**Kick-off: guide unit for the size 25 electric rod cylinder, 200 mm stroke**

Our customer supplies linear axes to machine builders, who bolt them into their own handling and assembly machines. Its size 25 electric cylinder pushes well, but its piston rod may not carry a tool. It needs a passive guide unit that takes the tool's loads and leaves the cylinder only the thrust. We expect to sell 2,000 a year.

**Loads and duty**
- Stroke 200 mm. Payload 3.5 kg on the tool face, axis level, fully extended.
- Each alone, about the guide's own middle, anywhere in the stroke: side force 320 N moving and 415 N at rest; 10 Nm pitch or yaw; 15 Nm roll.
- Thrust is 105 N. It must accelerate the payload at 20 m/s².
- No more than 20 N sideways on the piston rod, and no more than 0.05 mm lost motion on reversal.
- 3,000 km with the payload, without regreasing, in clean dry halls at 0 to 50 °C.

**Room**
- At most 350 mm long with the tool retracted, 135 mm wide, 55 mm high, and 1.5 kg without the cylinder.

**Fixed interfaces**
- Cylinder: 40 mm square body, piston rod on its centre with a female M6 thread 10 mm deep. Underside: four M5 threads, 18 by 25 mm, and two 7 mm centring seats 60 mm apart. Builders must be able to fit it without aligning anything.
- Machine: M6 screws from above, two rows 60 mm apart at 25 mm pitch, with 9 mm centring sleeves. Size 5 slot nuts on top for brackets.
- Tool: four M6 threads, 50 by 20 mm; 9 mm centring sleeves 50 mm apart; 5 mm dowels 70 mm apart.

**Cost**
- Works cost €95 or less, bought parts included.

We machine, grind, weld and fold sheet in house, and have regular suppliers for castings, mouldings, forgings, extrusions, heat treatment, coatings and catalogue parts.

## Design

**What the tool does to the guide**

The payload weighs 34 N. With the tool face some 220 mm in front of the body and the guide's middle 40 mm inside it, that makes about 9 Nm of pitch, so the payload and the 10 Nm rating are nearly the same case. Roll is different: it is a pure twist, and whatever reaches out to the tool has to carry it over the whole stroke.

The cylinder has 105 N. Payload and moving parts, about 4.1 kg, need 82 N at 20 m/s². That leaves 23 N for friction.

**Where the rods can go**

Two round rods joined by a plate at the front suit a body that ends where the machine's bed ends. Putting them above the cylinder fails on height: a 9 mm floor, the 40 mm cylinder, a 17 mm bearing bore and 3 mm walls make 72 mm against 55. So the rods go on either side, level with the piston rod, and the thrust lies midway between them. The cylinder sits in an open channel 40.6 mm wide, and the body comes out 50 mm high.

The machine's M6 screws stand 30 mm from the middle, between channel and bearing bores. With the rods 80 mm apart, a 17 mm bore would cut into a 6.6 mm screw hole. At 90 mm there would be 3.2 mm of wall between them, but roll would overload the front bushings by 7%, as shown below. So I use 10 mm rods 100 mm apart. Outside each bore 3.5 mm of wall remains, which keeps the body to 124 mm and the unit to 1.43 kg. Going out to the 135 mm width limit would allow a pitch of 111 mm and cut the roll load by another tenth, but add about 0.11 kg. Rods of 12 mm would add 0.17 kg. Either breaks the 1.5 kg limit.

**Bearings**

Plain bushes are cheapest. At full stroke the payload loads the front pair with 172 N and the rear pair with 137 N. At a friction of 0.15 that is 46 N, and 82 + 46 is more than the cylinder gives. So I use ball bushings, of the compact plastic-bodied kind, 10 x 17 x 26, with seals and grease for life.

Each sits 0.5 mm inside an end of an 85 mm housing, which puts their centres 58 mm apart. Stretching the unit to 350 mm would spread them further, but the section weighs 9.7 g per millimetre, and 24 mm more breaks the mass limit. The loads on one bushing are:

- pitch or yaw: 10,000 / 58 / 2 = 86 N
- side force: 415 / 4 = 104 N at rest, 80 N moving
- payload at full stroke: 86 N, about 95 N with the slide's own weight

One ball row is rated 416 N moving and 320 N static. Turned by 45 degrees, two rows share an upright or level load, which by the usual factors gives 480 N and 450 N.

Roll at full stroke is the hard case. Each rod takes 15,000 / 100 = 150 N at its end, 213.5 mm ahead of the front bushing. The yoke holds both rod ends parallel, so each rod bends into an S, with 17.4 Nm at the yoke and 14.7 Nm at the front bushing. That bushing then carries 150 + 14,700 / 58 = 403 N, and the yoke twists by about 1.7 degrees.

**Keeping two bores and two rods at one pitch**

The rods are not adjusted at assembly, so bores and rod seats are both held at 100 mm within 0.01. The housing's bores are reamed right through, so front and rear share one line. A flat snap ring, in a groove whose far wall lies 27.5 mm inside the housing's end, gives each bushing its shoulder, and each is pressed in from its own end without crossing a groove. The yoke is aluminium like the housing. A steel one would differ by 100 x 30 x 11e-6 = 0.03 mm at 50 °C.

The channel leaves a thin floor, so screwing the housing onto a bowed face moves the bores by more than the bow itself. Sole and shoulders are therefore milled flat within 0.01 mm.

Cost settles the housing's process. From solid, a 1.42 kg block would be cut to about 0.78 kg. An extruded section in 6063-T6 brings channel, foot and nut slots with it, and 2,000 lengths use over 170 m a year, enough to carry a die. What is left to cut is the locating faces, the bores and the holes. For the same reason the rods are hard-chromed shafting, bought finished to h6, cut and tapped at both ends.

**Holding the rods**

The yoke is 6061-T6, 122 x 40 x 15 mm, milled from bar. Each rod is pressed 10 mm deep, 0.006 to 0.03 mm tight, and kept there by an M6 screw. A 4 mm boss on the back gives the seat its depth. The boss is 26 mm tall, so at the end of travel it lands on metal above and below the 17 mm bore. It is 13.5 mm wide and clears the dowel holes. I allow the seat 19.3 Nm, of which roll takes 17.4. I estimate 190 MPa in its wall under 19.3 Nm, against a yield of 240; that needs a test.

The rods are 309 mm long: 10 in the yoke, 200 of stroke, 85 through the housing and 14 to spare, so the cylinder can be set to stop before the yoke touches. Whatever gap is left there comes off the 14 mm at the other end, where the washers on the rods must not touch either.

**Pushing without dragging the piston rod**

At full stroke the payload sags the face by F L²(L + a) / (3 E 2I) = 34.3 x 232.5² x 290.5 / 6.19e8 = 0.9 mm. A pure 10 Nm gives 1.4 mm at the coupling and almost 0.7 degrees. A rigid joint would force that on the cylinder.

A flat flange 18 mm across needs about 0.2 mm of end play to tilt that far, and all of it is lost motion. A spring that takes up the play must exceed 105 N, and with two greased faces at 0.1 it drags with 21 N or more. So disc and flange are domed, radius 20, and rock in dished acetal washers that slide on the yoke's 5 mm web. The 9 mm neck has 2 mm all round. End play is 0.03 mm, give or take 0.01, set by grinding necks in steps and choosing one for each yoke. Sleeve and disc are 42CrMo4.

The cylinder lies on a milled bed, on two 7 mm centring sleeves 60 mm apart, held by four M5 screws from below.

**Assembly and service**

Snap rings and bushings go into the housing. Rods are pressed into the yoke and screwed, the coupling is fitted, and the slide is fed in from the front. A 22 mm washer is then screwed to each rod's rear end. The builder adds the cylinder, turns the coupling into its piston rod and locks it with a 12 mm spanner. The unit has no cables or hoses. With the cylinder off, the slide could pull out forwards and fall with its tool. The washers on the rods are wider than the 17 mm bores and stop it at the housing, at most 14 mm beyond the stroke. A free fall over the whole travel brings them about 9 J; whether they stand that is to be tested.

**Check against the brief**

The model that follows has no remedy yet for misfit near the housing or for side force further out, and the buyer's answers on both hold up the release.

- Stroke 200 mm: met.
- Payload 3.5 kg: met with its centre at the tool face, 95 N per front bushing. With its centre more than 30 mm ahead of the face it exceeds the 10 Nm of pitch.
- Side force: clear of the housing the bushings take it, 104 N at rest and 80 N moving, but it is missed with the slide right in (see Interfaces) and beyond about 50 mm out at rest and 78 mm out moving. A force through the guide's middle bends each rod's seat with 415 x 242.5 / 2 = 50 Nm at full stroke, and the seat is sized for 19.3 Nm. It also bends the rods by 415 x 242.5³ / (2 x 6.19e8) = 4.8 mm, past the coupling's float, and 12 mm rods would still give 2.3 mm. I ask the buyer: may the data sheet derate side force further out, or may the unit weigh more? If it may, thicker rods, seats for 50 Nm and a wider float have to be worked out. Pitch and yaw: 86 N per bushing and 5 Nm per seat, met further out but missed with the slide right in.
- Roll 15 Nm: not shown at full stroke, and missed with the slide right in. The 403 N assumes a stiff yoke. With its give I estimate 480 N for rods 90 mm apart, 7% over the static rating; at 100 mm that becomes 480 x 90 / 100 = 432 N against 450 N. That is 4% to spare on an estimate, and 2% with the slide's own weight, so the load on the front bushing is still to be measured; above 450 N the yoke must be made stiffer. Fatigue of the seat's wall under repeated roll has to be worked out too. At 100 mm out it is 275 N with a stiff yoke.
- Acceleration: 23 N is left for friction; to be tested.
- Sideways force: about 105 x 0.1 = 11 N with the payload; to be tested. A pure 10 Nm at full stroke shifts the neck by 1.7 mm if the cylinder also sits 0.3 mm off, my worst estimate. With 1.5 mm of float the neck would touch, so the hole in the yoke's web is 13 mm, for 2 mm of float, and the washers are 19 mm wide to cover it. Play in the bushings adds up to 0.04 x 220 / 58 = 0.15 mm, which leaves as much again, so the neck's clearance is to be tested.
- Lost motion: 0.04 mm at most as assembled; with wear of the washers, to be tested.
- Life: 50 km x (480 / 95)³ = 6,400 km calculated for the payload alone. Misfit between bores and rods adds load near the housing, and at the 400 N estimated there the same sum gives 86 km. So 3,000 km isn't shown: the mean load over the stroke has to be worked out with the misfit reduced, and the life is to be tested, as is the grease.
- Temperature: at 0 °C the bushings keep about 0.04 of their 0.08 mm press; to be tested over the range.
- Size: met, 326 x 124 x 50 mm. Mass: 1.43 kg as drawn, which leaves 0.07 kg for the section's tolerance; to be weighed.
- Interfaces: met in size and place. The coupling's screw enters the piston rod's 10 mm thread by 9 mm. With a sleeve 1 mm shorter it would fill the thread, and a screw 0.4 mm over length, which its tolerance allows, would bottom. That fit is to be tested. The machine's bed must also be flat within 0.01 mm, which is a lot to ask. Even then I estimate up to 400 N on the front bushings with the slide right in; to be tested. Side force adds 104 N there, pitch 86 N and roll over 150 N, so each passes the 450 N. Before release one rod's seat must be given some sideways freedom, or pitch and flatness held closer, and I ask the buyer how flat the beds are.
- Fitting without alignment: met, by the centring sleeves and the float.
- Cost: not costed, so the €95 is open until parts and machining times are added up. The extruded section, bought shafting, compact bushings and rods that need no adjusting serve it.

design.py (build123d, millimetres) builds the pieces and their assembly, and ends with product, the parts list, where each made piece names the folder of its shop programs. Its other words: bodies: what moves as one, the first standing still; joins: how the copies of a body hold; joints: a tree, each at 0 in the pose drawn; flexible: thin and springy; stops: copies that meet at the end of a range; order: each copy with the way it comes from, and how far; show: about six seconds of the product at work; stands: false if it is held, hung or bolted down; mounted: what a wall, door or bench holds; hosted: borne by the machine named in part_of; part_of: the larger machine; carries: the load of its use; yearly: how many are made in a year; spec: the ratings, loads, sizes and flows of such a product; tools: tool points with their payload; tolerances: datums, sizes and fits that matter, by piece.

FILE: design.py
"""Ball-bushing guide unit for a size 25 electric rod cylinder, 200 mm stroke.

Every piece is built with the rods' direction along its Z: X across, Y up, +Z toward the yoke's face.
"""

import math

from build123d import *


# Layout
STROKE = 200
ROD_PITCH = 100  # at 90 the rated roll would overload the front bushings at full stroke
ROD_PITCH_BAND = 0.01  # each way, of the bushing bores and of the rod seats; nothing is adjusted at assembly
AXIS_HEIGHT = 29  # drive line above the sole
YOKE_GAP = 45
CROWN_FLAT = 100  # housing and yoke are flat over this width and fall away beyond it
CROWN_R = 50
EDGE_R = 0.5  # long edges of the sections
LEAD_IN = 0.3

# Socket screws ISO 4762: threads, clearance holes and counterbores
M4, M4_PITCH = 4, 0.7
M4_SINK, M4_SINK_DEPTH = 8, 4.4
M5, M5_CLEAR = 5, 5.5
M5_SINK, M5_SINK_DEPTH = 9.5, 5.2
M6, M6_PITCH = 6, 1
M6_CLEAR = 6.6
M6_SINK, M6_SINK_DEPTH = 11, 6.5
SCREW_HEADS = {M5: (8.5, 4, 2.5), M6: (10, 5, 3.3)}  # head across, key, depth of the socket

# H8 seats for centring sleeves ZBH-9 and ZBH-7
SEAT_9, SEAT_9_DEPTH = 9, 2.1
SEAT_7, SEAT_7_DEPTH = 7, 1.6
SEAT_OVER = 0.02  # they are cut so much larger, and anodising closes them to the middle of H8
ZBH_7_BORE, ZBH_7_L, ZBH_7_PLAY = 5.3, 3, 0.02  # the sleeve is h7 outside

# Housing
HOUSING_W = 124  # leaves 3.5 of wall outside the bushing bores
HOUSING_H = 42  # without the foot
HOUSING_L = 85
FOOT_W = 75  # at the sole
FOOT_ANGLE = 20
FOOT_R = 1
MOUNT_FLATNESS = 0.01  # of the milled sole and shoulders, so that screwing the unit down keeps the bores' pitch
RELIEF_W, RELIEF_DEPTH, RELIEF_R = 30, 0.3, 1.5
CHANNEL_W = 40.6  # takes the cylinder's 40 mm square body
CHANNEL_FLOOR = 20  # +-0.05 under the line of the bushing bores
BED_W, BED_H = 34, 0.5  # the cylinder lies on this milled pad, clear of the channel's corners
SLOT_PITCH = 85  # two slots for size 5 slot nuts
SLOT_MOUTH, SLOT_LIP, SLOT_DEPTH = 5, 1.8, 6.4
SLOT_FLOOR_W, SLOT_ANGLE = 4.4, 45
SLOT_TIP_R, SLOT_FLOOR_R = 0.7, 2
ROW_PITCH = 60  # between the shoulders' rows of holes
HOLE_PITCH = 25  # along a row
TOP_THREAD_DEPTH, TOP_DRILL_DEPTH = 14, 18  # M6 under the centring seats
CYLINDER_HOLES = (18, 25)  # across and along the middle of the channel floor
CYLINDER_SCREW_L = 12  # 8.5 of it enter the cylinder
BED_SEAT_FRONT, BED_SEAT_PITCH = 17.5, 60  # two ZBH-7 hold the piston rod's end within 0.3 of the drive line at full stroke

# Compact ball bushing 10 x 17 x 26 with lip seals, in a 17 J7 bore
BUSHING_D = 17
BORE_BAND = [-0.008, 0.01]  # J7
BUSHING_L = 26
BUSHING_PRESS = 0.08  # of its plastic end rings, which hold it; half of that is left at 0 C
BUSHING_PLAY = 0.04
BUSHING_SUNK = 0.5  # +-0.4 under the housing's ends, so that the bushings stand as far apart as they can
BUSHING_TURN = 45  # two ball rows share an upright or a level load, which gives 1.4 times the static rating
BUSHING_RING, BUSHING_RELIEF = 3, 0.2  # end rings, and the body between the steel tracks
SEAL_D, SEAL_SUNK = 14, 0.5
TRACKS, TRACK_W = 4, 6
BALLS, BALL_D, BALL_PITCH = 8, 2, 2.2  # in each loaded row
WINDOW_DEPTH = 1.8  # of the cage's windows, in which the rows lie

# Flat snap ring SB 17 in its standard groove, the shoulder behind each bushing; it has no lugs, which would touch the rod
RING_T, RING_W, RING_GAP = 1, 1.75, 5
GROOVE_D, GROOVE_W = 17.8, 1.1
GROOVE_DEPTH = BUSHING_SUNK + BUSHING_L + RING_T  # of the wall that the ring bears on

# Guide rod
ROD_D = 10  # h6 over its hard chrome, 60 HRC
ROD_L = 309
ROD_TIP, ROD_TIP_ANGLE = 1.5, 20  # lead-in for the bushings' seals and balls
ROD_NOSE = 0.6  # lead-in for the press, at the same angle
ROD_THREAD_DEPTH, ROD_DRILL_DEPTH = 17, 21
ROD_SCREW_L = 16  # tightened to 6 Nm with threadlocker
STOP_D, STOP_T = 22, 2  # washers on the rods' rear ends, too wide for the bushing bores

# Yoke plate
YOKE_W, YOKE_H, YOKE_T = 122, 40, 15
RECESS_D, RECESS_DEPTH, RECESS_CHAMFER = 24, 10, 0.5
TOOL_HOLES = (50, 20)  # four M6; the two M4 lie between them
THROUGH_PITCH = 33
THROUGH_SINK_DEPTH = 4  # leaves a wall to the recess; M5 heads then stand 1 proud, well under the bosses
DOWEL_PITCH, DOWEL_D = 70, 5  # H7, for pins ISO 8734
BOSS_L, BOSS_W, BOSS_H = 26, 13.5, 4  # upright on the back, round each rod; longer than the bushing bore is wide
ROD_SEAT_DEPTH = 10  # the seat's wall takes 19 Nm with 190 MPa; the rated roll at full stroke brings 17
ROD_PRESS = 0.03  # 0.006 at the least, which holds the rod with 3.5 Nm while its screw is turned
ROD_SEAT_D = ROD_D - ROD_PRESS  # H7

# Floating coupling: disc and flange are domed, and each rocks in a greased dished washer that slides on the yoke's web.
# So it shifts and tilts without needing end play, and no preload drags on the piston rod.
FLOAT = 2  # all round the neck; at full stroke a pure 10 Nm takes 1.4, and a cylinder off its line 0.3
END_PLAY = 0.03  # +-0.01: necks are ground in steps of 0.02, and each yoke is gauged and takes the one that suits it
DOME_R = 20
DISC_D, DISC_T, DISC_CHAMFER = 18, 2.5, 0.2
DISC_HOLE = 6.4
NECK_D = 9
WASHER_D, WASHER_T = 19, 2
WASHER_BORE = 11  # lets the neck tilt by 2.8 degrees; the yoke tilts by 0.7 at most
WASHER_RISE = 1  # from its flat side to the neck's end
DOME_CENTRE = math.sqrt(DOME_R**2 - (NECK_D / 2) ** 2)  # beyond each end of the neck
NECK_L = YOKE_T - RECESS_DEPTH + 2 * WASHER_RISE + END_PLAY
RUN_OUT = 1  # plain bore in the neck, which clears the end of the screw's thread
FLANGE_T = 3  # as wide as the disc
TAIL_D, TAIL_L = 14, 8.5  # locks against the piston rod's end
TAIL_FLATS, FLATS_L = 12, 6  # for a 12 mm spanner
SLEEVE_L = NECK_L + FLANGE_T + TAIL_L
COUPLING_SCREW_L = 30  # with threadlocker; its last 9 mm enter the piston rod's M6 thread, which is 10 deep

# Places of holes: (x, y) in the yoke and the housing's ends, (x, z) in the housing's top and sole
SIDES = (-1, 1)
ROD_PLACES = [(s * ROD_PITCH / 2, 0) for s in SIDES]
TOOL_PLACES = [(s * TOOL_HOLES[0] / 2, t * TOOL_HOLES[1] / 2) for s in SIDES for t in SIDES]
CENTRING_PLACES = [(s * TOOL_HOLES[0] / 2, 0) for s in SIDES]
THROUGH_PLACES = [(s * THROUGH_PITCH / 2, 0) for s in SIDES]
DOWEL_PLACES = [(s * DOWEL_PITCH / 2, 0) for s in SIDES]
FIXING_PLACES = [(s * ROW_PITCH / 2, -HOUSING_L / 2 + k * HOLE_PITCH) for s in SIDES for k in (-1, 0, 1)]
TOP_SEAT_PLACES = [(s * ROW_PITCH / 2, -HOUSING_L / 2 + t * HOLE_PITCH / 2) for s in SIDES for t in SIDES]
SOLE_SEAT_PLACES = [(s * ROW_PITCH / 2, -HOUSING_L / 2 + t * HOLE_PITCH) for s in SIDES for t in SIDES]
CYLINDER_PLACES = [(s * CYLINDER_HOLES[0] / 2, -HOUSING_L / 2 + t * CYLINDER_HOLES[1] / 2) for s in SIDES for t in SIDES]
BED_SEAT_PLACES = [(0, -BED_SEAT_FRONT - k * BED_SEAT_PITCH) for k in (0, 1)]

UP = (Align.CENTER, Align.CENTER, Align.MIN)
DOWN = (Align.CENTER, Align.CENTER, Align.MAX)


def at_level(shapes, y):
    """The corners of a sketch that lie at height y."""
    return shapes.filter_by_position(Axis.Y, y - 0.01, y + 0.01)


def on_top(places, height=HOUSING_H / 2):
    """Places on the shoulders, or at another height, for holes that go down."""
    return [Location((x, height, z), (-90, 0, 0)) for x, z in places]


def on_sole(places, rise=0):
    """Places on the sole, for holes that go up."""
    return [Location((x, rise - AXIS_HEIGHT, z), (90, 0, 0)) for x, z in places]


def on_back(places, depth):
    """Places on a rear face, for holes that go forward."""
    return [Location((x, y, -depth), (180, 0, 0)) for x, y in places]


def dome_fall(d):
    """How far the coupling's domes have fallen back from the neck's end at diameter d."""
    return DOME_CENTRE - math.sqrt(DOME_R**2 - (d / 2) ** 2)


def crowned(width, height):
    """The outline of housing and yoke: a bar whose top and bottom arch inward toward its ends."""
    flat, end = CROWN_FLAT / 2, width / 2
    side = height / 2 - CROWN_R + math.sqrt(CROWN_R**2 - (end - flat) ** 2)
    with BuildSketch() as outline:
        with BuildLine():
            for s in SIDES:
                Line((-flat, s * height / 2), (flat, s * height / 2))
                Line((s * end, -side), (s * end, side))
                for t in SIDES:
                    TangentArc((s * flat, t * height / 2), (s * end, t * side), tangent=(s, 0))
        make_face()
        fillet(at_level(outline.vertices(), side) + at_level(outline.vertices(), -side), EDGE_R)
    return outline.sketch


def nut_slot():
    """A size 5 slot, with the middle of its mouth at the origin."""
    wide = SLOT_FLOOR_W / 2 + (SLOT_DEPTH - SLOT_LIP) / math.tan(math.radians(SLOT_ANGLE))
    half = [(SLOT_FLOOR_W / 2, -SLOT_DEPTH), (wide, -SLOT_LIP), (SLOT_MOUTH / 2, -SLOT_LIP), (SLOT_MOUTH / 2, 0)]
    with BuildSketch() as slot:
        Polygon(*half, *[(-x, y) for x, y in reversed(half)], align=None)
        lips = at_level(slot.vertices(), -SLOT_LIP).sort_by(Axis.X)
        fillet([lips[0], lips[3]], SLOT_TIP_R)
        fillet(at_level(slot.vertices(), -SLOT_LIP).sort_by(Axis.X)[1:3], EDGE_R)
        fillet(at_level(slot.vertices(), -SLOT_DEPTH), SLOT_FLOOR_R)
    return slot.sketch


def housing_section(bed_stock=0):
    """The extruded section, about the drive line."""
    top, foot_h = HOUSING_H / 2, AXIS_HEIGHT - HOUSING_H / 2
    root = FOOT_W / 2 + foot_h * math.tan(math.radians(FOOT_ANGLE))
    body, slot = crowned(HOUSING_W, HOUSING_H), nut_slot()
    with BuildSketch() as section:
        add(body)
        Polygon((-root, -top), (-FOOT_W / 2, -AXIS_HEIGHT), (FOOT_W / 2, -AXIS_HEIGHT), (root, -top), align=None)
        fillet(at_level(section.vertices(), -AXIS_HEIGHT), FOOT_R)
        fillet(at_level(section.vertices(), -top).filter_by_position(Axis.X, -root - 1, root + 1), FOOT_R)
        relief_run = math.sqrt(RELIEF_R**2 - (RELIEF_R - RELIEF_DEPTH) ** 2)
        with Locations((0, -AXIS_HEIGHT + RELIEF_DEPTH - RELIEF_R)):
            SlotCenterToCenter(RELIEF_W - 2 * relief_run, 2 * RELIEF_R, mode=Mode.SUBTRACT)
        with Locations((0, -CHANNEL_FLOOR - BED_H)):
            RectangleRounded(CHANNEL_W, 2 * HOUSING_H, EDGE_R, align=(Align.CENTER, Align.MIN), mode=Mode.SUBTRACT)
            Trapezoid(BED_W + 2 * BED_H, BED_H + bed_stock, 45, align=(Align.CENTER, Align.MIN))
        with Locations([(s * SLOT_PITCH / 2, top) for s in SIDES]):
            add(slot, mode=Mode.SUBTRACT)
        fillet(at_level(section.vertices(), top).sort_by(Axis.X)[1:-1], EDGE_R)
    return section.sketch


def make_housing():
    section = housing_section()
    with BuildPart() as housing:
        extrude(section, amount=HOUSING_L, dir=(0, 0, -1))
        # Bushing bores, reamed right through, with a lead-in at each end
        with Locations(ROD_PLACES + on_back(ROD_PLACES, HOUSING_L)):
            CounterSinkHole(BUSHING_D / 2, BUSHING_D / 2 + LEAD_IN, HOUSING_L, 90)
        # Grooves for the snap rings
        with Locations([(x, y, z) for x, y in ROD_PLACES for z in (GROOVE_W - GROOVE_DEPTH, GROOVE_DEPTH - HOUSING_L)]):
            Cylinder(GROOVE_D / 2, GROOVE_W, align=DOWN, mode=Mode.SUBTRACT)
        # Counterbored holes for the M6 screws that hold the unit down
        with Locations(on_top(FIXING_PLACES)):
            CounterBoreHole(M6_CLEAR / 2, M6_SINK / 2, M6_SINK_DEPTH, HOUSING_H / 2 + AXIS_HEIGHT)
        # Centring seats over M6 threads, for hanging the unit by its top
        with Locations(on_top(TOP_SEAT_PLACES)):
            CounterBoreHole(M6 / 2, SEAT_9 / 2, SEAT_9_DEPTH, TOP_THREAD_DEPTH)
            Hole((M6 - M6_PITCH) / 2, TOP_DRILL_DEPTH)
        # Centring seats in the sole
        with Locations(on_sole(SOLE_SEAT_PLACES)):
            Hole(SEAT_9 / 2, SEAT_9_DEPTH)
        # Holes for the cylinder's M5 screws
        with Locations(on_sole(CYLINDER_PLACES, RELIEF_DEPTH)):
            CounterBoreHole(M5_CLEAR / 2, M5_SINK / 2, M5_SINK_DEPTH, AXIS_HEIGHT - CHANNEL_FLOOR)
        # Centring seats that set the cylinder on the drive line
        with Locations(on_top(BED_SEAT_PLACES, -CHANNEL_FLOOR)):
            Hole(SEAT_7 / 2, SEAT_7_DEPTH)
    return housing.part


def boss_outline():
    with BuildSketch() as boss:
        SlotOverall(BOSS_L, BOSS_W, rotation=90)
    return boss.sketch


def make_yoke_plate():
    outline, boss = crowned(YOKE_W, YOKE_H), boss_outline()
    with BuildPart() as yoke:
        extrude(outline, amount=YOKE_T, dir=(0, 0, -1))
        # Bosses that deepen the rod seats
        with BuildSketch(Plane.XY.offset(-YOKE_T)):
            with Locations(ROD_PLACES):
                add(boss)
        extrude(amount=-BOSS_H)
        # Coupling recess, and the hole in which the coupling floats
        CounterSinkHole(RECESS_D / 2, RECESS_D / 2 + RECESS_CHAMFER, RECESS_DEPTH, 90)
        Hole(NECK_D / 2 + FLOAT, YOKE_T)
        # Rod screws
        with Locations(ROD_PLACES):
            CounterBoreHole(M6_CLEAR / 2, M6_SINK / 2, M6_SINK_DEPTH, YOKE_T)
        # Rod seats
        with Locations(on_back(ROD_PLACES, YOKE_T + BOSS_H)):
            CounterSinkHole(ROD_SEAT_D / 2, ROD_SEAT_D / 2 + LEAD_IN, ROD_SEAT_DEPTH, 90)
        # Tool face: M6 threads, M4 threads and M5 through holes in centring seats, dowel holes
        with Locations(TOOL_PLACES):
            Hole(M6 / 2, YOKE_T)
        with Locations(CENTRING_PLACES):
            CounterBoreHole(M4 / 2, SEAT_9 / 2, SEAT_9_DEPTH, YOKE_T)
        with Locations(THROUGH_PLACES):
            CounterBoreHole(M5_CLEAR / 2, SEAT_7 / 2, SEAT_7_DEPTH, YOKE_T)
        with Locations(on_back(DOWEL_PLACES, YOKE_T)):
            CounterSinkHole(DOWEL_D / 2, DOWEL_D / 2 + LEAD_IN, YOKE_T, 90)
        # Room for the heads of screws that hold a tool from behind: M5 in the through holes, M4 through the M6 threads' 5 mm core
        with Locations(on_back(THROUGH_PLACES, YOKE_T)):
            Hole(M5_SINK / 2, THROUGH_SINK_DEPTH)
        with Locations(on_back(TOOL_PLACES, YOKE_T)):
            Hole(M4_SINK / 2, M4_SINK_DEPTH)
    return yoke.part


def make_guide_rod():
    with BuildPart() as rod:
        Cylinder(ROD_D / 2, ROD_L, align=DOWN)
        for end, lead_in in ((0, ROD_TIP), (-1, ROD_NOSE)):
            face = rod.faces().sort_by(Axis.Z)[end]
            chamfer(face.edges(), lead_in * math.tan(math.radians(ROD_TIP_ANGLE)), lead_in, reference=face)
        # M6 threads in the soft core, for the yoke in front and the stop behind
        with Locations([(0, 0), *on_back([(0, 0)], ROD_L)]):
            CounterSinkHole(M6 / 2, M6 / 2 + LEAD_IN, ROD_THREAD_DEPTH, 90)
            Hole((M6 - M6_PITCH) / 2, ROD_DRILL_DEPTH)
    return rod.part


def make_coupling_sleeve():
    """The neck's end lies at z = 0, where the disc is clamped to it."""
    root, rim = (NECK_D / 2, -NECK_L), (DISC_D / 2, -NECK_L - dome_fall(DISC_D))
    flange_back = TAIL_L - SLEEVE_L
    with BuildPart() as sleeve:
        with BuildSketch(Plane.XZ) as profile:
            with BuildLine():
                Polyline(root, (NECK_D / 2, 0), (0, 0), (0, -SLEEVE_L), (TAIL_D / 2, -SLEEVE_L), (TAIL_D / 2, flange_back), (DISC_D / 2, flange_back), rim)
                RadiusArc(root, rim, DOME_R)
            make_face()
            chamfer([at_level(profile.vertices(), z).sort_by(Axis.X)[-1] for z in (0, flange_back, -SLEEVE_L)], LEAD_IN)
        revolve(axis=Axis.Z)
        # M6 right through
        with Locations(on_back([(0, 0)], SLEEVE_L)):
            CounterSinkHole(M6 / 2, M6 / 2 + LEAD_IN, SLEEVE_L, 90)
        with Locations((0, 0, -RUN_OUT)):
            CounterSinkHole(M6 / 2, M6_CLEAR / 2, SLEEVE_L, 118)
        # Spanner flats
        with Locations([(s * (TAIL_FLATS + TAIL_D) / 2, 0, -SLEEVE_L) for s in SIDES]):
            Box(TAIL_D, TAIL_D, FLATS_L, align=UP, mode=Mode.SUBTRACT)
    return sleeve.part


def make_coupling_disc():
    """The land that bears on the neck lies at z = 0."""
    land, rim = (NECK_D / 2, 0), (DISC_D / 2, dome_fall(DISC_D))
    with BuildPart() as disc:
        with BuildSketch(Plane.XZ) as profile:
            with BuildLine():
                Polyline(land, (0, 0), (0, DISC_T), (DISC_D / 2, DISC_T), rim)
                RadiusArc(rim, land, DOME_R)
            make_face()
            chamfer(at_level(profile.vertices(), DISC_T).sort_by(Axis.X)[-1], DISC_CHAMFER)
        revolve(axis=Axis.Z)
        with Locations((0, 0, DISC_T)):
            CounterSinkHole(DISC_HOLE / 2, DISC_HOLE / 2 + LEAD_IN, DISC_T, 90)
    return disc.part


def make_coupling_washer():
    """The flat side, which slides on the yoke's web, lies at z = 0."""
    with BuildPart() as washer:
        Cylinder(WASHER_D / 2, WASHER_T, align=UP)
        with Locations((0, 0, WASHER_RISE + DOME_CENTRE)):
            Sphere(DOME_R, mode=Mode.SUBTRACT)
        Hole(WASHER_BORE / 2)
    return washer.part


def make_stop_washer():
    with BuildPart() as washer:
        Cylinder(STOP_D / 2, STOP_T, align=DOWN)
        Hole(M6_CLEAR / 2)
    return washer.part


def make_centring_sleeve():
    with BuildPart() as sleeve:
        Cylinder((SEAT_7 - ZBH_7_PLAY) / 2, ZBH_7_L, align=UP)
        chamfer(sleeve.edges().filter_by(GeomType.CIRCLE), LEAD_IN)
        Hole(ZBH_7_BORE / 2)
    return sleeve.part


def make_ball_bushing():
    outer, bore = (BUSHING_D + BUSHING_PRESS) / 2, (ROD_D + BUSHING_PLAY) / 2
    with BuildPart() as bushing:
        Cylinder(outer, BUSHING_L, align=DOWN)
        chamfer(bushing.edges().filter_by(GeomType.CIRCLE), LEAD_IN)
        # Between the end rings the steel tracks have the bore's size
        with BuildSketch(Plane.XY.offset(-BUSHING_RING)):
            Circle(BUSHING_D)
            Circle(BUSHING_D / 2, mode=Mode.SUBTRACT)
        extrude(amount=2 * BUSHING_RING - BUSHING_L, mode=Mode.SUBTRACT)
        # The body stands back between the tracks
        with BuildSketch(Plane.XY.offset(-BUSHING_RING)):
            Circle(BUSHING_D)
            Circle(BUSHING_D / 2 - BUSHING_RELIEF, mode=Mode.SUBTRACT)
            with PolarLocations(outer, TRACKS):
                Rectangle(TRACK_W, TRACK_W, mode=Mode.SUBTRACT)
        extrude(amount=2 * BUSHING_RING - BUSHING_L, mode=Mode.SUBTRACT)
        Hole(bore)
        # Lip seals
        with Locations([(0, 0), *on_back([(0, 0)], BUSHING_L)]):
            Hole(SEAL_D / 2, SEAL_SUNK)
        # The loaded ball rows, each in its window of the cage
        with Locations((0, 0, -BUSHING_L / 2)):
            with PolarLocations(bore, TRACKS):
                Box(2 * WINDOW_DEPTH, BALL_PITCH, BALLS * BALL_PITCH, mode=Mode.SUBTRACT)
        with Locations([(0, 0, (k - (BALLS - 1) / 2) * BALL_PITCH - BUSHING_L / 2) for k in range(BALLS)]):
            with PolarLocations(bore + BALL_D / 2, TRACKS):
                Sphere(BALL_D / 2, rotation=(0, 90, 0))
    return bushing.part


def make_snap_ring():
    """As it sits, sprung into its groove."""
    with BuildPart() as ring:
        with BuildSketch():
            Circle(GROOVE_D / 2)
            Circle(GROOVE_D / 2 - RING_W, mode=Mode.SUBTRACT)
            Rectangle(RING_GAP, GROOVE_D, align=(Align.CENTER, Align.MIN), mode=Mode.SUBTRACT)
        extrude(amount=-RING_T)
    return ring.part


def make_socket_screw(d, length):
    """ISO 4762, with the face under its head at z = 0."""
    head, key, socket = SCREW_HEADS[d]
    with BuildPart() as screw:
        Cylinder(head / 2, d, align=UP)
        Cylinder(d / 2, length, align=DOWN)
        fillet(screw.edges().filter_by(GeomType.CIRCLE).sort_by(Axis.Z)[-1], EDGE_R)
        chamfer(screw.edges().filter_by(GeomType.CIRCLE).sort_by(Axis.Z)[0], d / 10)
        with BuildSketch(Plane.XY.offset(d)):
            RegularPolygon(key / 2, 6, major_radius=False)
        extrude(amount=-socket, mode=Mode.SUBTRACT)
    return screw.part


# Depths along the rods, from the housing's front face toward the yoke
YOKE_FACE = YOKE_GAP + YOKE_T
BOSS_GAP = YOKE_GAP - BOSS_H
ROD_FRONT = BOSS_GAP + ROD_SEAT_DEPTH
PULL_OUT = ROD_L - ROD_FRONT - HOUSING_L  # from here the slide comes so far forward until its stops touch the housing
NECK_END = YOKE_FACE - RECESS_DEPTH + END_PLAY / 2 + WASHER_RISE
FRAME = Pos(0, 0, AXIS_HEIGHT) * Rot(90, 0, 0)

if __name__ == "__main__":
    rod, bushing, ring = make_guide_rod(), make_ball_bushing(), make_snap_ring()
    washer, stop_washer, centring_sleeve = make_coupling_washer(), make_stop_washer(), make_centring_sleeve()
    rod_screw, cylinder_screw = make_socket_screw(M6, ROD_SCREW_L), make_socket_screw(M5, CYLINDER_SCREW_L)
    assembly = Compound(children=[
        FRAME * make_housing(),  # Housing-1
        *[FRAME * Pos(x, y, z) * Rot(0, 0, BUSHING_TURN) * bushing for z in (-BUSHING_SUNK, BUSHING_SUNK + BUSHING_L - HOUSING_L) for x, y in ROD_PLACES],  # Ball bushing
        *[FRAME * Pos(x, y, z) * ring for z in (RING_T - GROOVE_DEPTH, GROOVE_DEPTH - HOUSING_L) for x, y in ROD_PLACES],  # Snap ring
        *[FRAME * place * centring_sleeve for place in on_top(BED_SEAT_PLACES, -CHANNEL_FLOOR - SEAT_7_DEPTH)],  # Centring sleeve
        *[FRAME * place * cylinder_screw for place in on_sole(CYLINDER_PLACES, RELIEF_DEPTH + M5_SINK_DEPTH)],  # Cylinder screw
        FRAME * Pos(0, 0, YOKE_FACE) * make_yoke_plate(),  # Yoke plate-1
        *[FRAME * Pos(x, y, ROD_FRONT) * rod for x, y in ROD_PLACES],  # Guide rod
        *[FRAME * place * rod_screw for place in [Pos(x, y, YOKE_FACE - M6_SINK_DEPTH) for x, y in ROD_PLACES] + on_back(ROD_PLACES, ROD_L - ROD_FRONT + STOP_T)],  # Rod screw
        *[FRAME * Pos(x, y, ROD_FRONT - ROD_L) * stop_washer for x, y in ROD_PLACES],  # Stop washer
        FRAME * Pos(0, 0, NECK_END) * make_coupling_sleeve(),  # Coupling sleeve-1
        FRAME * Pos(0, 0, NECK_END - WASHER_RISE) * washer,  # Coupling washer-1
        FRAME * Pos(0, 0, NECK_END - NECK_L + WASHER_RISE) * Rot(180, 0, 0) * washer,  # Coupling washer-2
        FRAME * Pos(0, 0, NECK_END) * make_coupling_disc(),  # Coupling disc-1
        FRAME * Pos(0, 0, NECK_END + DISC_T) * make_socket_screw(M6, COUPLING_SCREW_L),  # Coupling screw-1
    ])

FORWARD, BACKWARD = [0, -1, 0], [0, 1, 0]
TOOL_POINT = [0, -YOKE_FACE, AXIS_HEIGHT]
GUIDE_CENTRE = [0, HOUSING_L / 2, AXIS_HEIGHT]

# Ratings, about the middle of the bushings
PAYLOAD_KG = 3.5  # level, at full stroke
SIDE_FORCE = 415  # N, at rest; 320 in motion
PITCH_MOMENT, ROLL_MOMENT = 10, 15  # Nm
THRUST = 105  # N, of the cylinder
TIP_FORCE = round(1000 * PITCH_MOMENT / (YOKE_FACE + HOUSING_L / 2))
ROLL_FORCE = round(1000 * ROLL_MOMENT / (YOKE_W / 2))

# Points on the axes of the fits that carry the rods, in their pieces
BUSHING_BORES = [[x, y, z] for z in (-BUSHING_L / 2, BUSHING_L / 2 - HOUSING_L) for x, y in ROD_PLACES]
ROD_SEATS = [[x, y, -YOKE_T] for x, y in ROD_PLACES]

# The unit is passive: motor, brake, encoder and their cables belong to the cylinder, which is sold apart.
product = {
    "name": "Guide unit for a size 25 electric cylinder, 200 mm stroke",
    "yearly": 2000,
    "part_of": "electric rod cylinder axis",
    "stands": False,
    "mounted": ["Housing-1"],
    "pieces": {
        "Housing": {"folder": "housing", "material": "aluminium 6063-T6", "finish": "anodised aluminium"},
        "Yoke plate": {"folder": "yoke_plate", "material": "aluminium 6061-T6", "finish": "anodised aluminium"},
        # The rods are cut from shafting that comes hard-chromed.
        "Guide rod": {"folder": "guide_rod", "material": "hardened shaft steel", "finish": "chrome"},
        "Coupling sleeve": {"folder": "coupling_sleeve", "material": "alloy steel 42CrMo4", "finish": "zinc steel"},
        "Coupling disc": {"folder": "coupling_disc", "material": "alloy steel 42CrMo4", "finish": "zinc steel"},
        "Coupling washer": {"folder": "coupling_washer", "material": "acetal (POM)", "finish": "white plastic"},
        "Ball bushing": {"bought": "compact linear ball bush 10 x 17 x 26, sealed, 416 N", "material": "acetal (POM)", "finish": "black plastic", "grams": 8.4},
        "Snap ring": {"bought": "lugless bore circlip SB 17 x 1, groove 17.8 x 1.1", "material": "spring steel", "finish": "blackened spring steel",
                      "grams": 0.6, "flexible": True},
        "Rod screw": {"bought": f"ISO4762 M6x{ROD_SCREW_L}", "finish": "zinc steel"},
        "Stop washer": {"bought": "large steel washer for M6, 6.6 x 22 x 2", "finish": "zinc steel", "grams": 5.4},
        "Coupling screw": {"bought": f"ISO4762 M6x{COUPLING_SCREW_L}", "finish": "zinc steel"},
        "Centring sleeve": {"bought": "centring sleeve ZBH-7, 7 h7 x 5.3 x 3", "material": "stainless steel 303", "finish": "stainless steel", "grams": 0.4},
        "Cylinder screw": {"bought": f"ISO4762 M5x{CYLINDER_SCREW_L}", "finish": "zinc steel", "hosted": True},
    },
    "bodies": {
        "housing": ["Housing-1"],
        "slide": ["Yoke plate-1", "Guide rod-1", "Guide rod-2", *[f"Rod screw-{k}" for k in (1, 2, 3, 4)], "Stop washer-1", "Stop washer-2"],
        "coupling": ["Coupling sleeve-1", "Coupling disc-1", "Coupling screw-1", "Coupling washer-1", "Coupling washer-2"],
    },
    "joins": [
        *[[f"{piece}-{k}", "Housing-1", how] for piece, how in (("Ball bushing", "press"), ("Snap ring", "snap")) for k in (1, 2, 3, 4)],
        *[[f"Guide rod-{k}", "Yoke plate-1", "press"] for k in (1, 2)],
        *[[f"Centring sleeve-{k}", "Housing-1", "rests"] for k in (1, 2)],
    ],
    "joints": [
        # The cylinder ends the stroke; until it is fitted, the washers on the rods stop the slide, at most 14 beyond the stroke.
        # The rods have 14 to spare, so it is set to stop short of the housing; here the stroke begins where the yoke touches
        {"name": "stroke", "type": "slide", "on": "housing", "moves": "slide", "at": GUIDE_CENTRE, "axis": FORWARD,
         "range": [-BOSS_GAP, PULL_OUT]},
        {"name": "float", "type": "slide", "on": "slide", "moves": "coupling", "at": [0, -NECK_END, AXIS_HEIGHT], "axis": [1, 0, 0],
         "range": [-FLOAT, FLOAT]},
    ],
    "stops": [
        {"joint": "stroke", "at": -BOSS_GAP, "between": ["Yoke plate-1", "Housing-1"]},
        {"joint": "stroke", "at": PULL_OUT, "between": ["Stop washer-1", "Housing-1"]},
        *[{"joint": "float", "at": s * FLOAT, "between": ["Coupling sleeve-1", "Yoke plate-1"]} for s in SIDES],
    ],
    "tolerances": {
        "Housing": {"datums": [[ROW_PITCH / 2, 0, 0], *BUSHING_BORES[:2]], "features": [
            *[{"at": at, "d": BUSHING_D, "size": BORE_BAND, "position": 2 * ROD_PITCH_BAND, "ra": 0.8} for at in BUSHING_BORES],
            *[{"at": [x, -CHANNEL_FLOOR - SEAT_7_DEPTH / 2, z], "d": SEAT_7, "size": "H8"} for x, z in BED_SEAT_PLACES],
            *[{"at": [x, (HOUSING_H - SEAT_9_DEPTH) / 2, z], "d": SEAT_9, "size": "H8"} for x, z in TOP_SEAT_PLACES],
            *[{"at": [x, SEAT_9_DEPTH / 2 - AXIS_HEIGHT, z], "d": SEAT_9, "size": "H8"} for x, z in SOLE_SEAT_PLACES],
        ]},
        "Yoke plate": {"datums": [[0, (YOKE_H + RECESS_D) / 4, 0], *ROD_SEATS], "features": [
            *[{"at": at, "d": ROD_SEAT_D, "size": "H7", "position": 2 * ROD_PITCH_BAND, "ra": 0.8} for at in ROD_SEATS],
            *[{"at": [x, y, -SEAT_9_DEPTH / 2], "d": SEAT_9, "size": "H8"} for x, y in CENTRING_PLACES],
            *[{"at": [x, y, -SEAT_7_DEPTH / 2], "d": SEAT_7, "size": "H8"} for x, y in THROUGH_PLACES],
        ]},
        "Guide rod": {"features": [{"at": [ROD_D / 2, 0, -ROD_L / 2], "size": "h6", "ra": 0.4}]},
    },
    "tools": [{"on": "Yoke plate-1", "at": TOOL_POINT, "payload_kg": PAYLOAD_KG}],
    "carries": [{"on": ["Yoke plate-1"], "newtons": TIP_FORCE}],
    "order": [
        {"put": ["Housing-1"]},
        # The rings go in through a thin sleeve, which spares the bores; each bushing is pressed against its own ring
        {"put": ["Snap ring-3", "Snap ring-4"], "from": BACKWARD, "travel": 32},
        {"put": ["Ball bushing-3", "Ball bushing-4"], "from": BACKWARD, "travel": 32},
        {"put": ["Snap ring-1", "Snap ring-2"], "from": FORWARD, "travel": 32},
        {"put": ["Ball bushing-1", "Ball bushing-2"], "from": FORWARD, "travel": 32},
        {"group": "slide", "steps": [
            {"put": ["Yoke plate-1"]},
            {"put": ["Guide rod-1", "Guide rod-2"], "from": BACKWARD, "travel": 15},
            {"put": ["Rod screw-1", "Rod screw-2"], "from": FORWARD, "travel": 30},
            {"put": ["Coupling washer-2"], "from": BACKWARD, "travel": 15},
            {"put": ["Coupling sleeve-1"], "from": BACKWARD, "travel": 15},
            {"put": ["Coupling washer-1"], "from": FORWARD, "travel": 15},
            {"put": ["Coupling disc-1"], "from": FORWARD, "travel": 15},
            {"put": ["Coupling screw-1"], "from": FORWARD, "travel": 40},
        ]},
        {"put": ["@slide"], "from": FORWARD, "travel": ROD_L},
        {"put": ["Stop washer-1", "Stop washer-2"], "from": BACKWARD, "travel": 30},
        {"put": ["Rod screw-3", "Rod screw-4"], "from": BACKWARD, "travel": 30},
        {"put": ["Centring sleeve-1", "Centring sleeve-2"], "from": [0, 0, 1], "travel": 50},
        {"put": [f"Cylinder screw-{k}" for k in (1, 2, 3, 4)], "from": [0, 0, -1], "travel": 20},
    ],
    "show": [
        {"move": {"stroke": -BOSS_GAP}, "seconds": 0.8},
        {"move": {"stroke": STROKE - BOSS_GAP, "float": FLOAT}, "seconds": 1.8},
        {"move": {"stroke": STROKE - BOSS_GAP}, "seconds": 0.6},
        {"move": {"stroke": -BOSS_GAP, "float": -FLOAT}, "seconds": 1.8},
        {"move": {"stroke": 0, "float": 0}, "seconds": 1},
    ],
    "spec": {
        "size": [HOUSING_W, YOKE_FACE - ROD_FRONT + ROD_L + STOP_T + M6, HOUSING_H / 2 + AXIS_HEIGHT],
        "grams": 1425,
        "mates": [["Yoke plate-1", "M6"], ["Yoke plate-1", "M4"], ["Housing-1", "M6"]],
        "loads": [
            {"on": "Yoke plate-1", "newtons": TIP_FORCE, "way": [0, 0, -1], "at": TOOL_POINT},
            {"on": "Yoke plate-1", "newtons": TIP_FORCE, "way": [1, 0, 0], "at": TOOL_POINT},
            # An overload for the yoke and the rod seats, and no running load: it adds side force and 25 Nm of pitch to the rated roll
            {"on": "Yoke plate-1", "newtons": ROLL_FORCE, "way": [0, 0, -1], "at": [YOKE_W / 2, -YOKE_FACE, AXIS_HEIGHT]},
            {"on": "Yoke plate-1", "newtons": SIDE_FORCE, "way": [0, 0, -1], "at": GUIDE_CENTRE},
            {"on": "Coupling sleeve-1", "newtons": THRUST, "way": BACKWARD},
        ],
    },
}
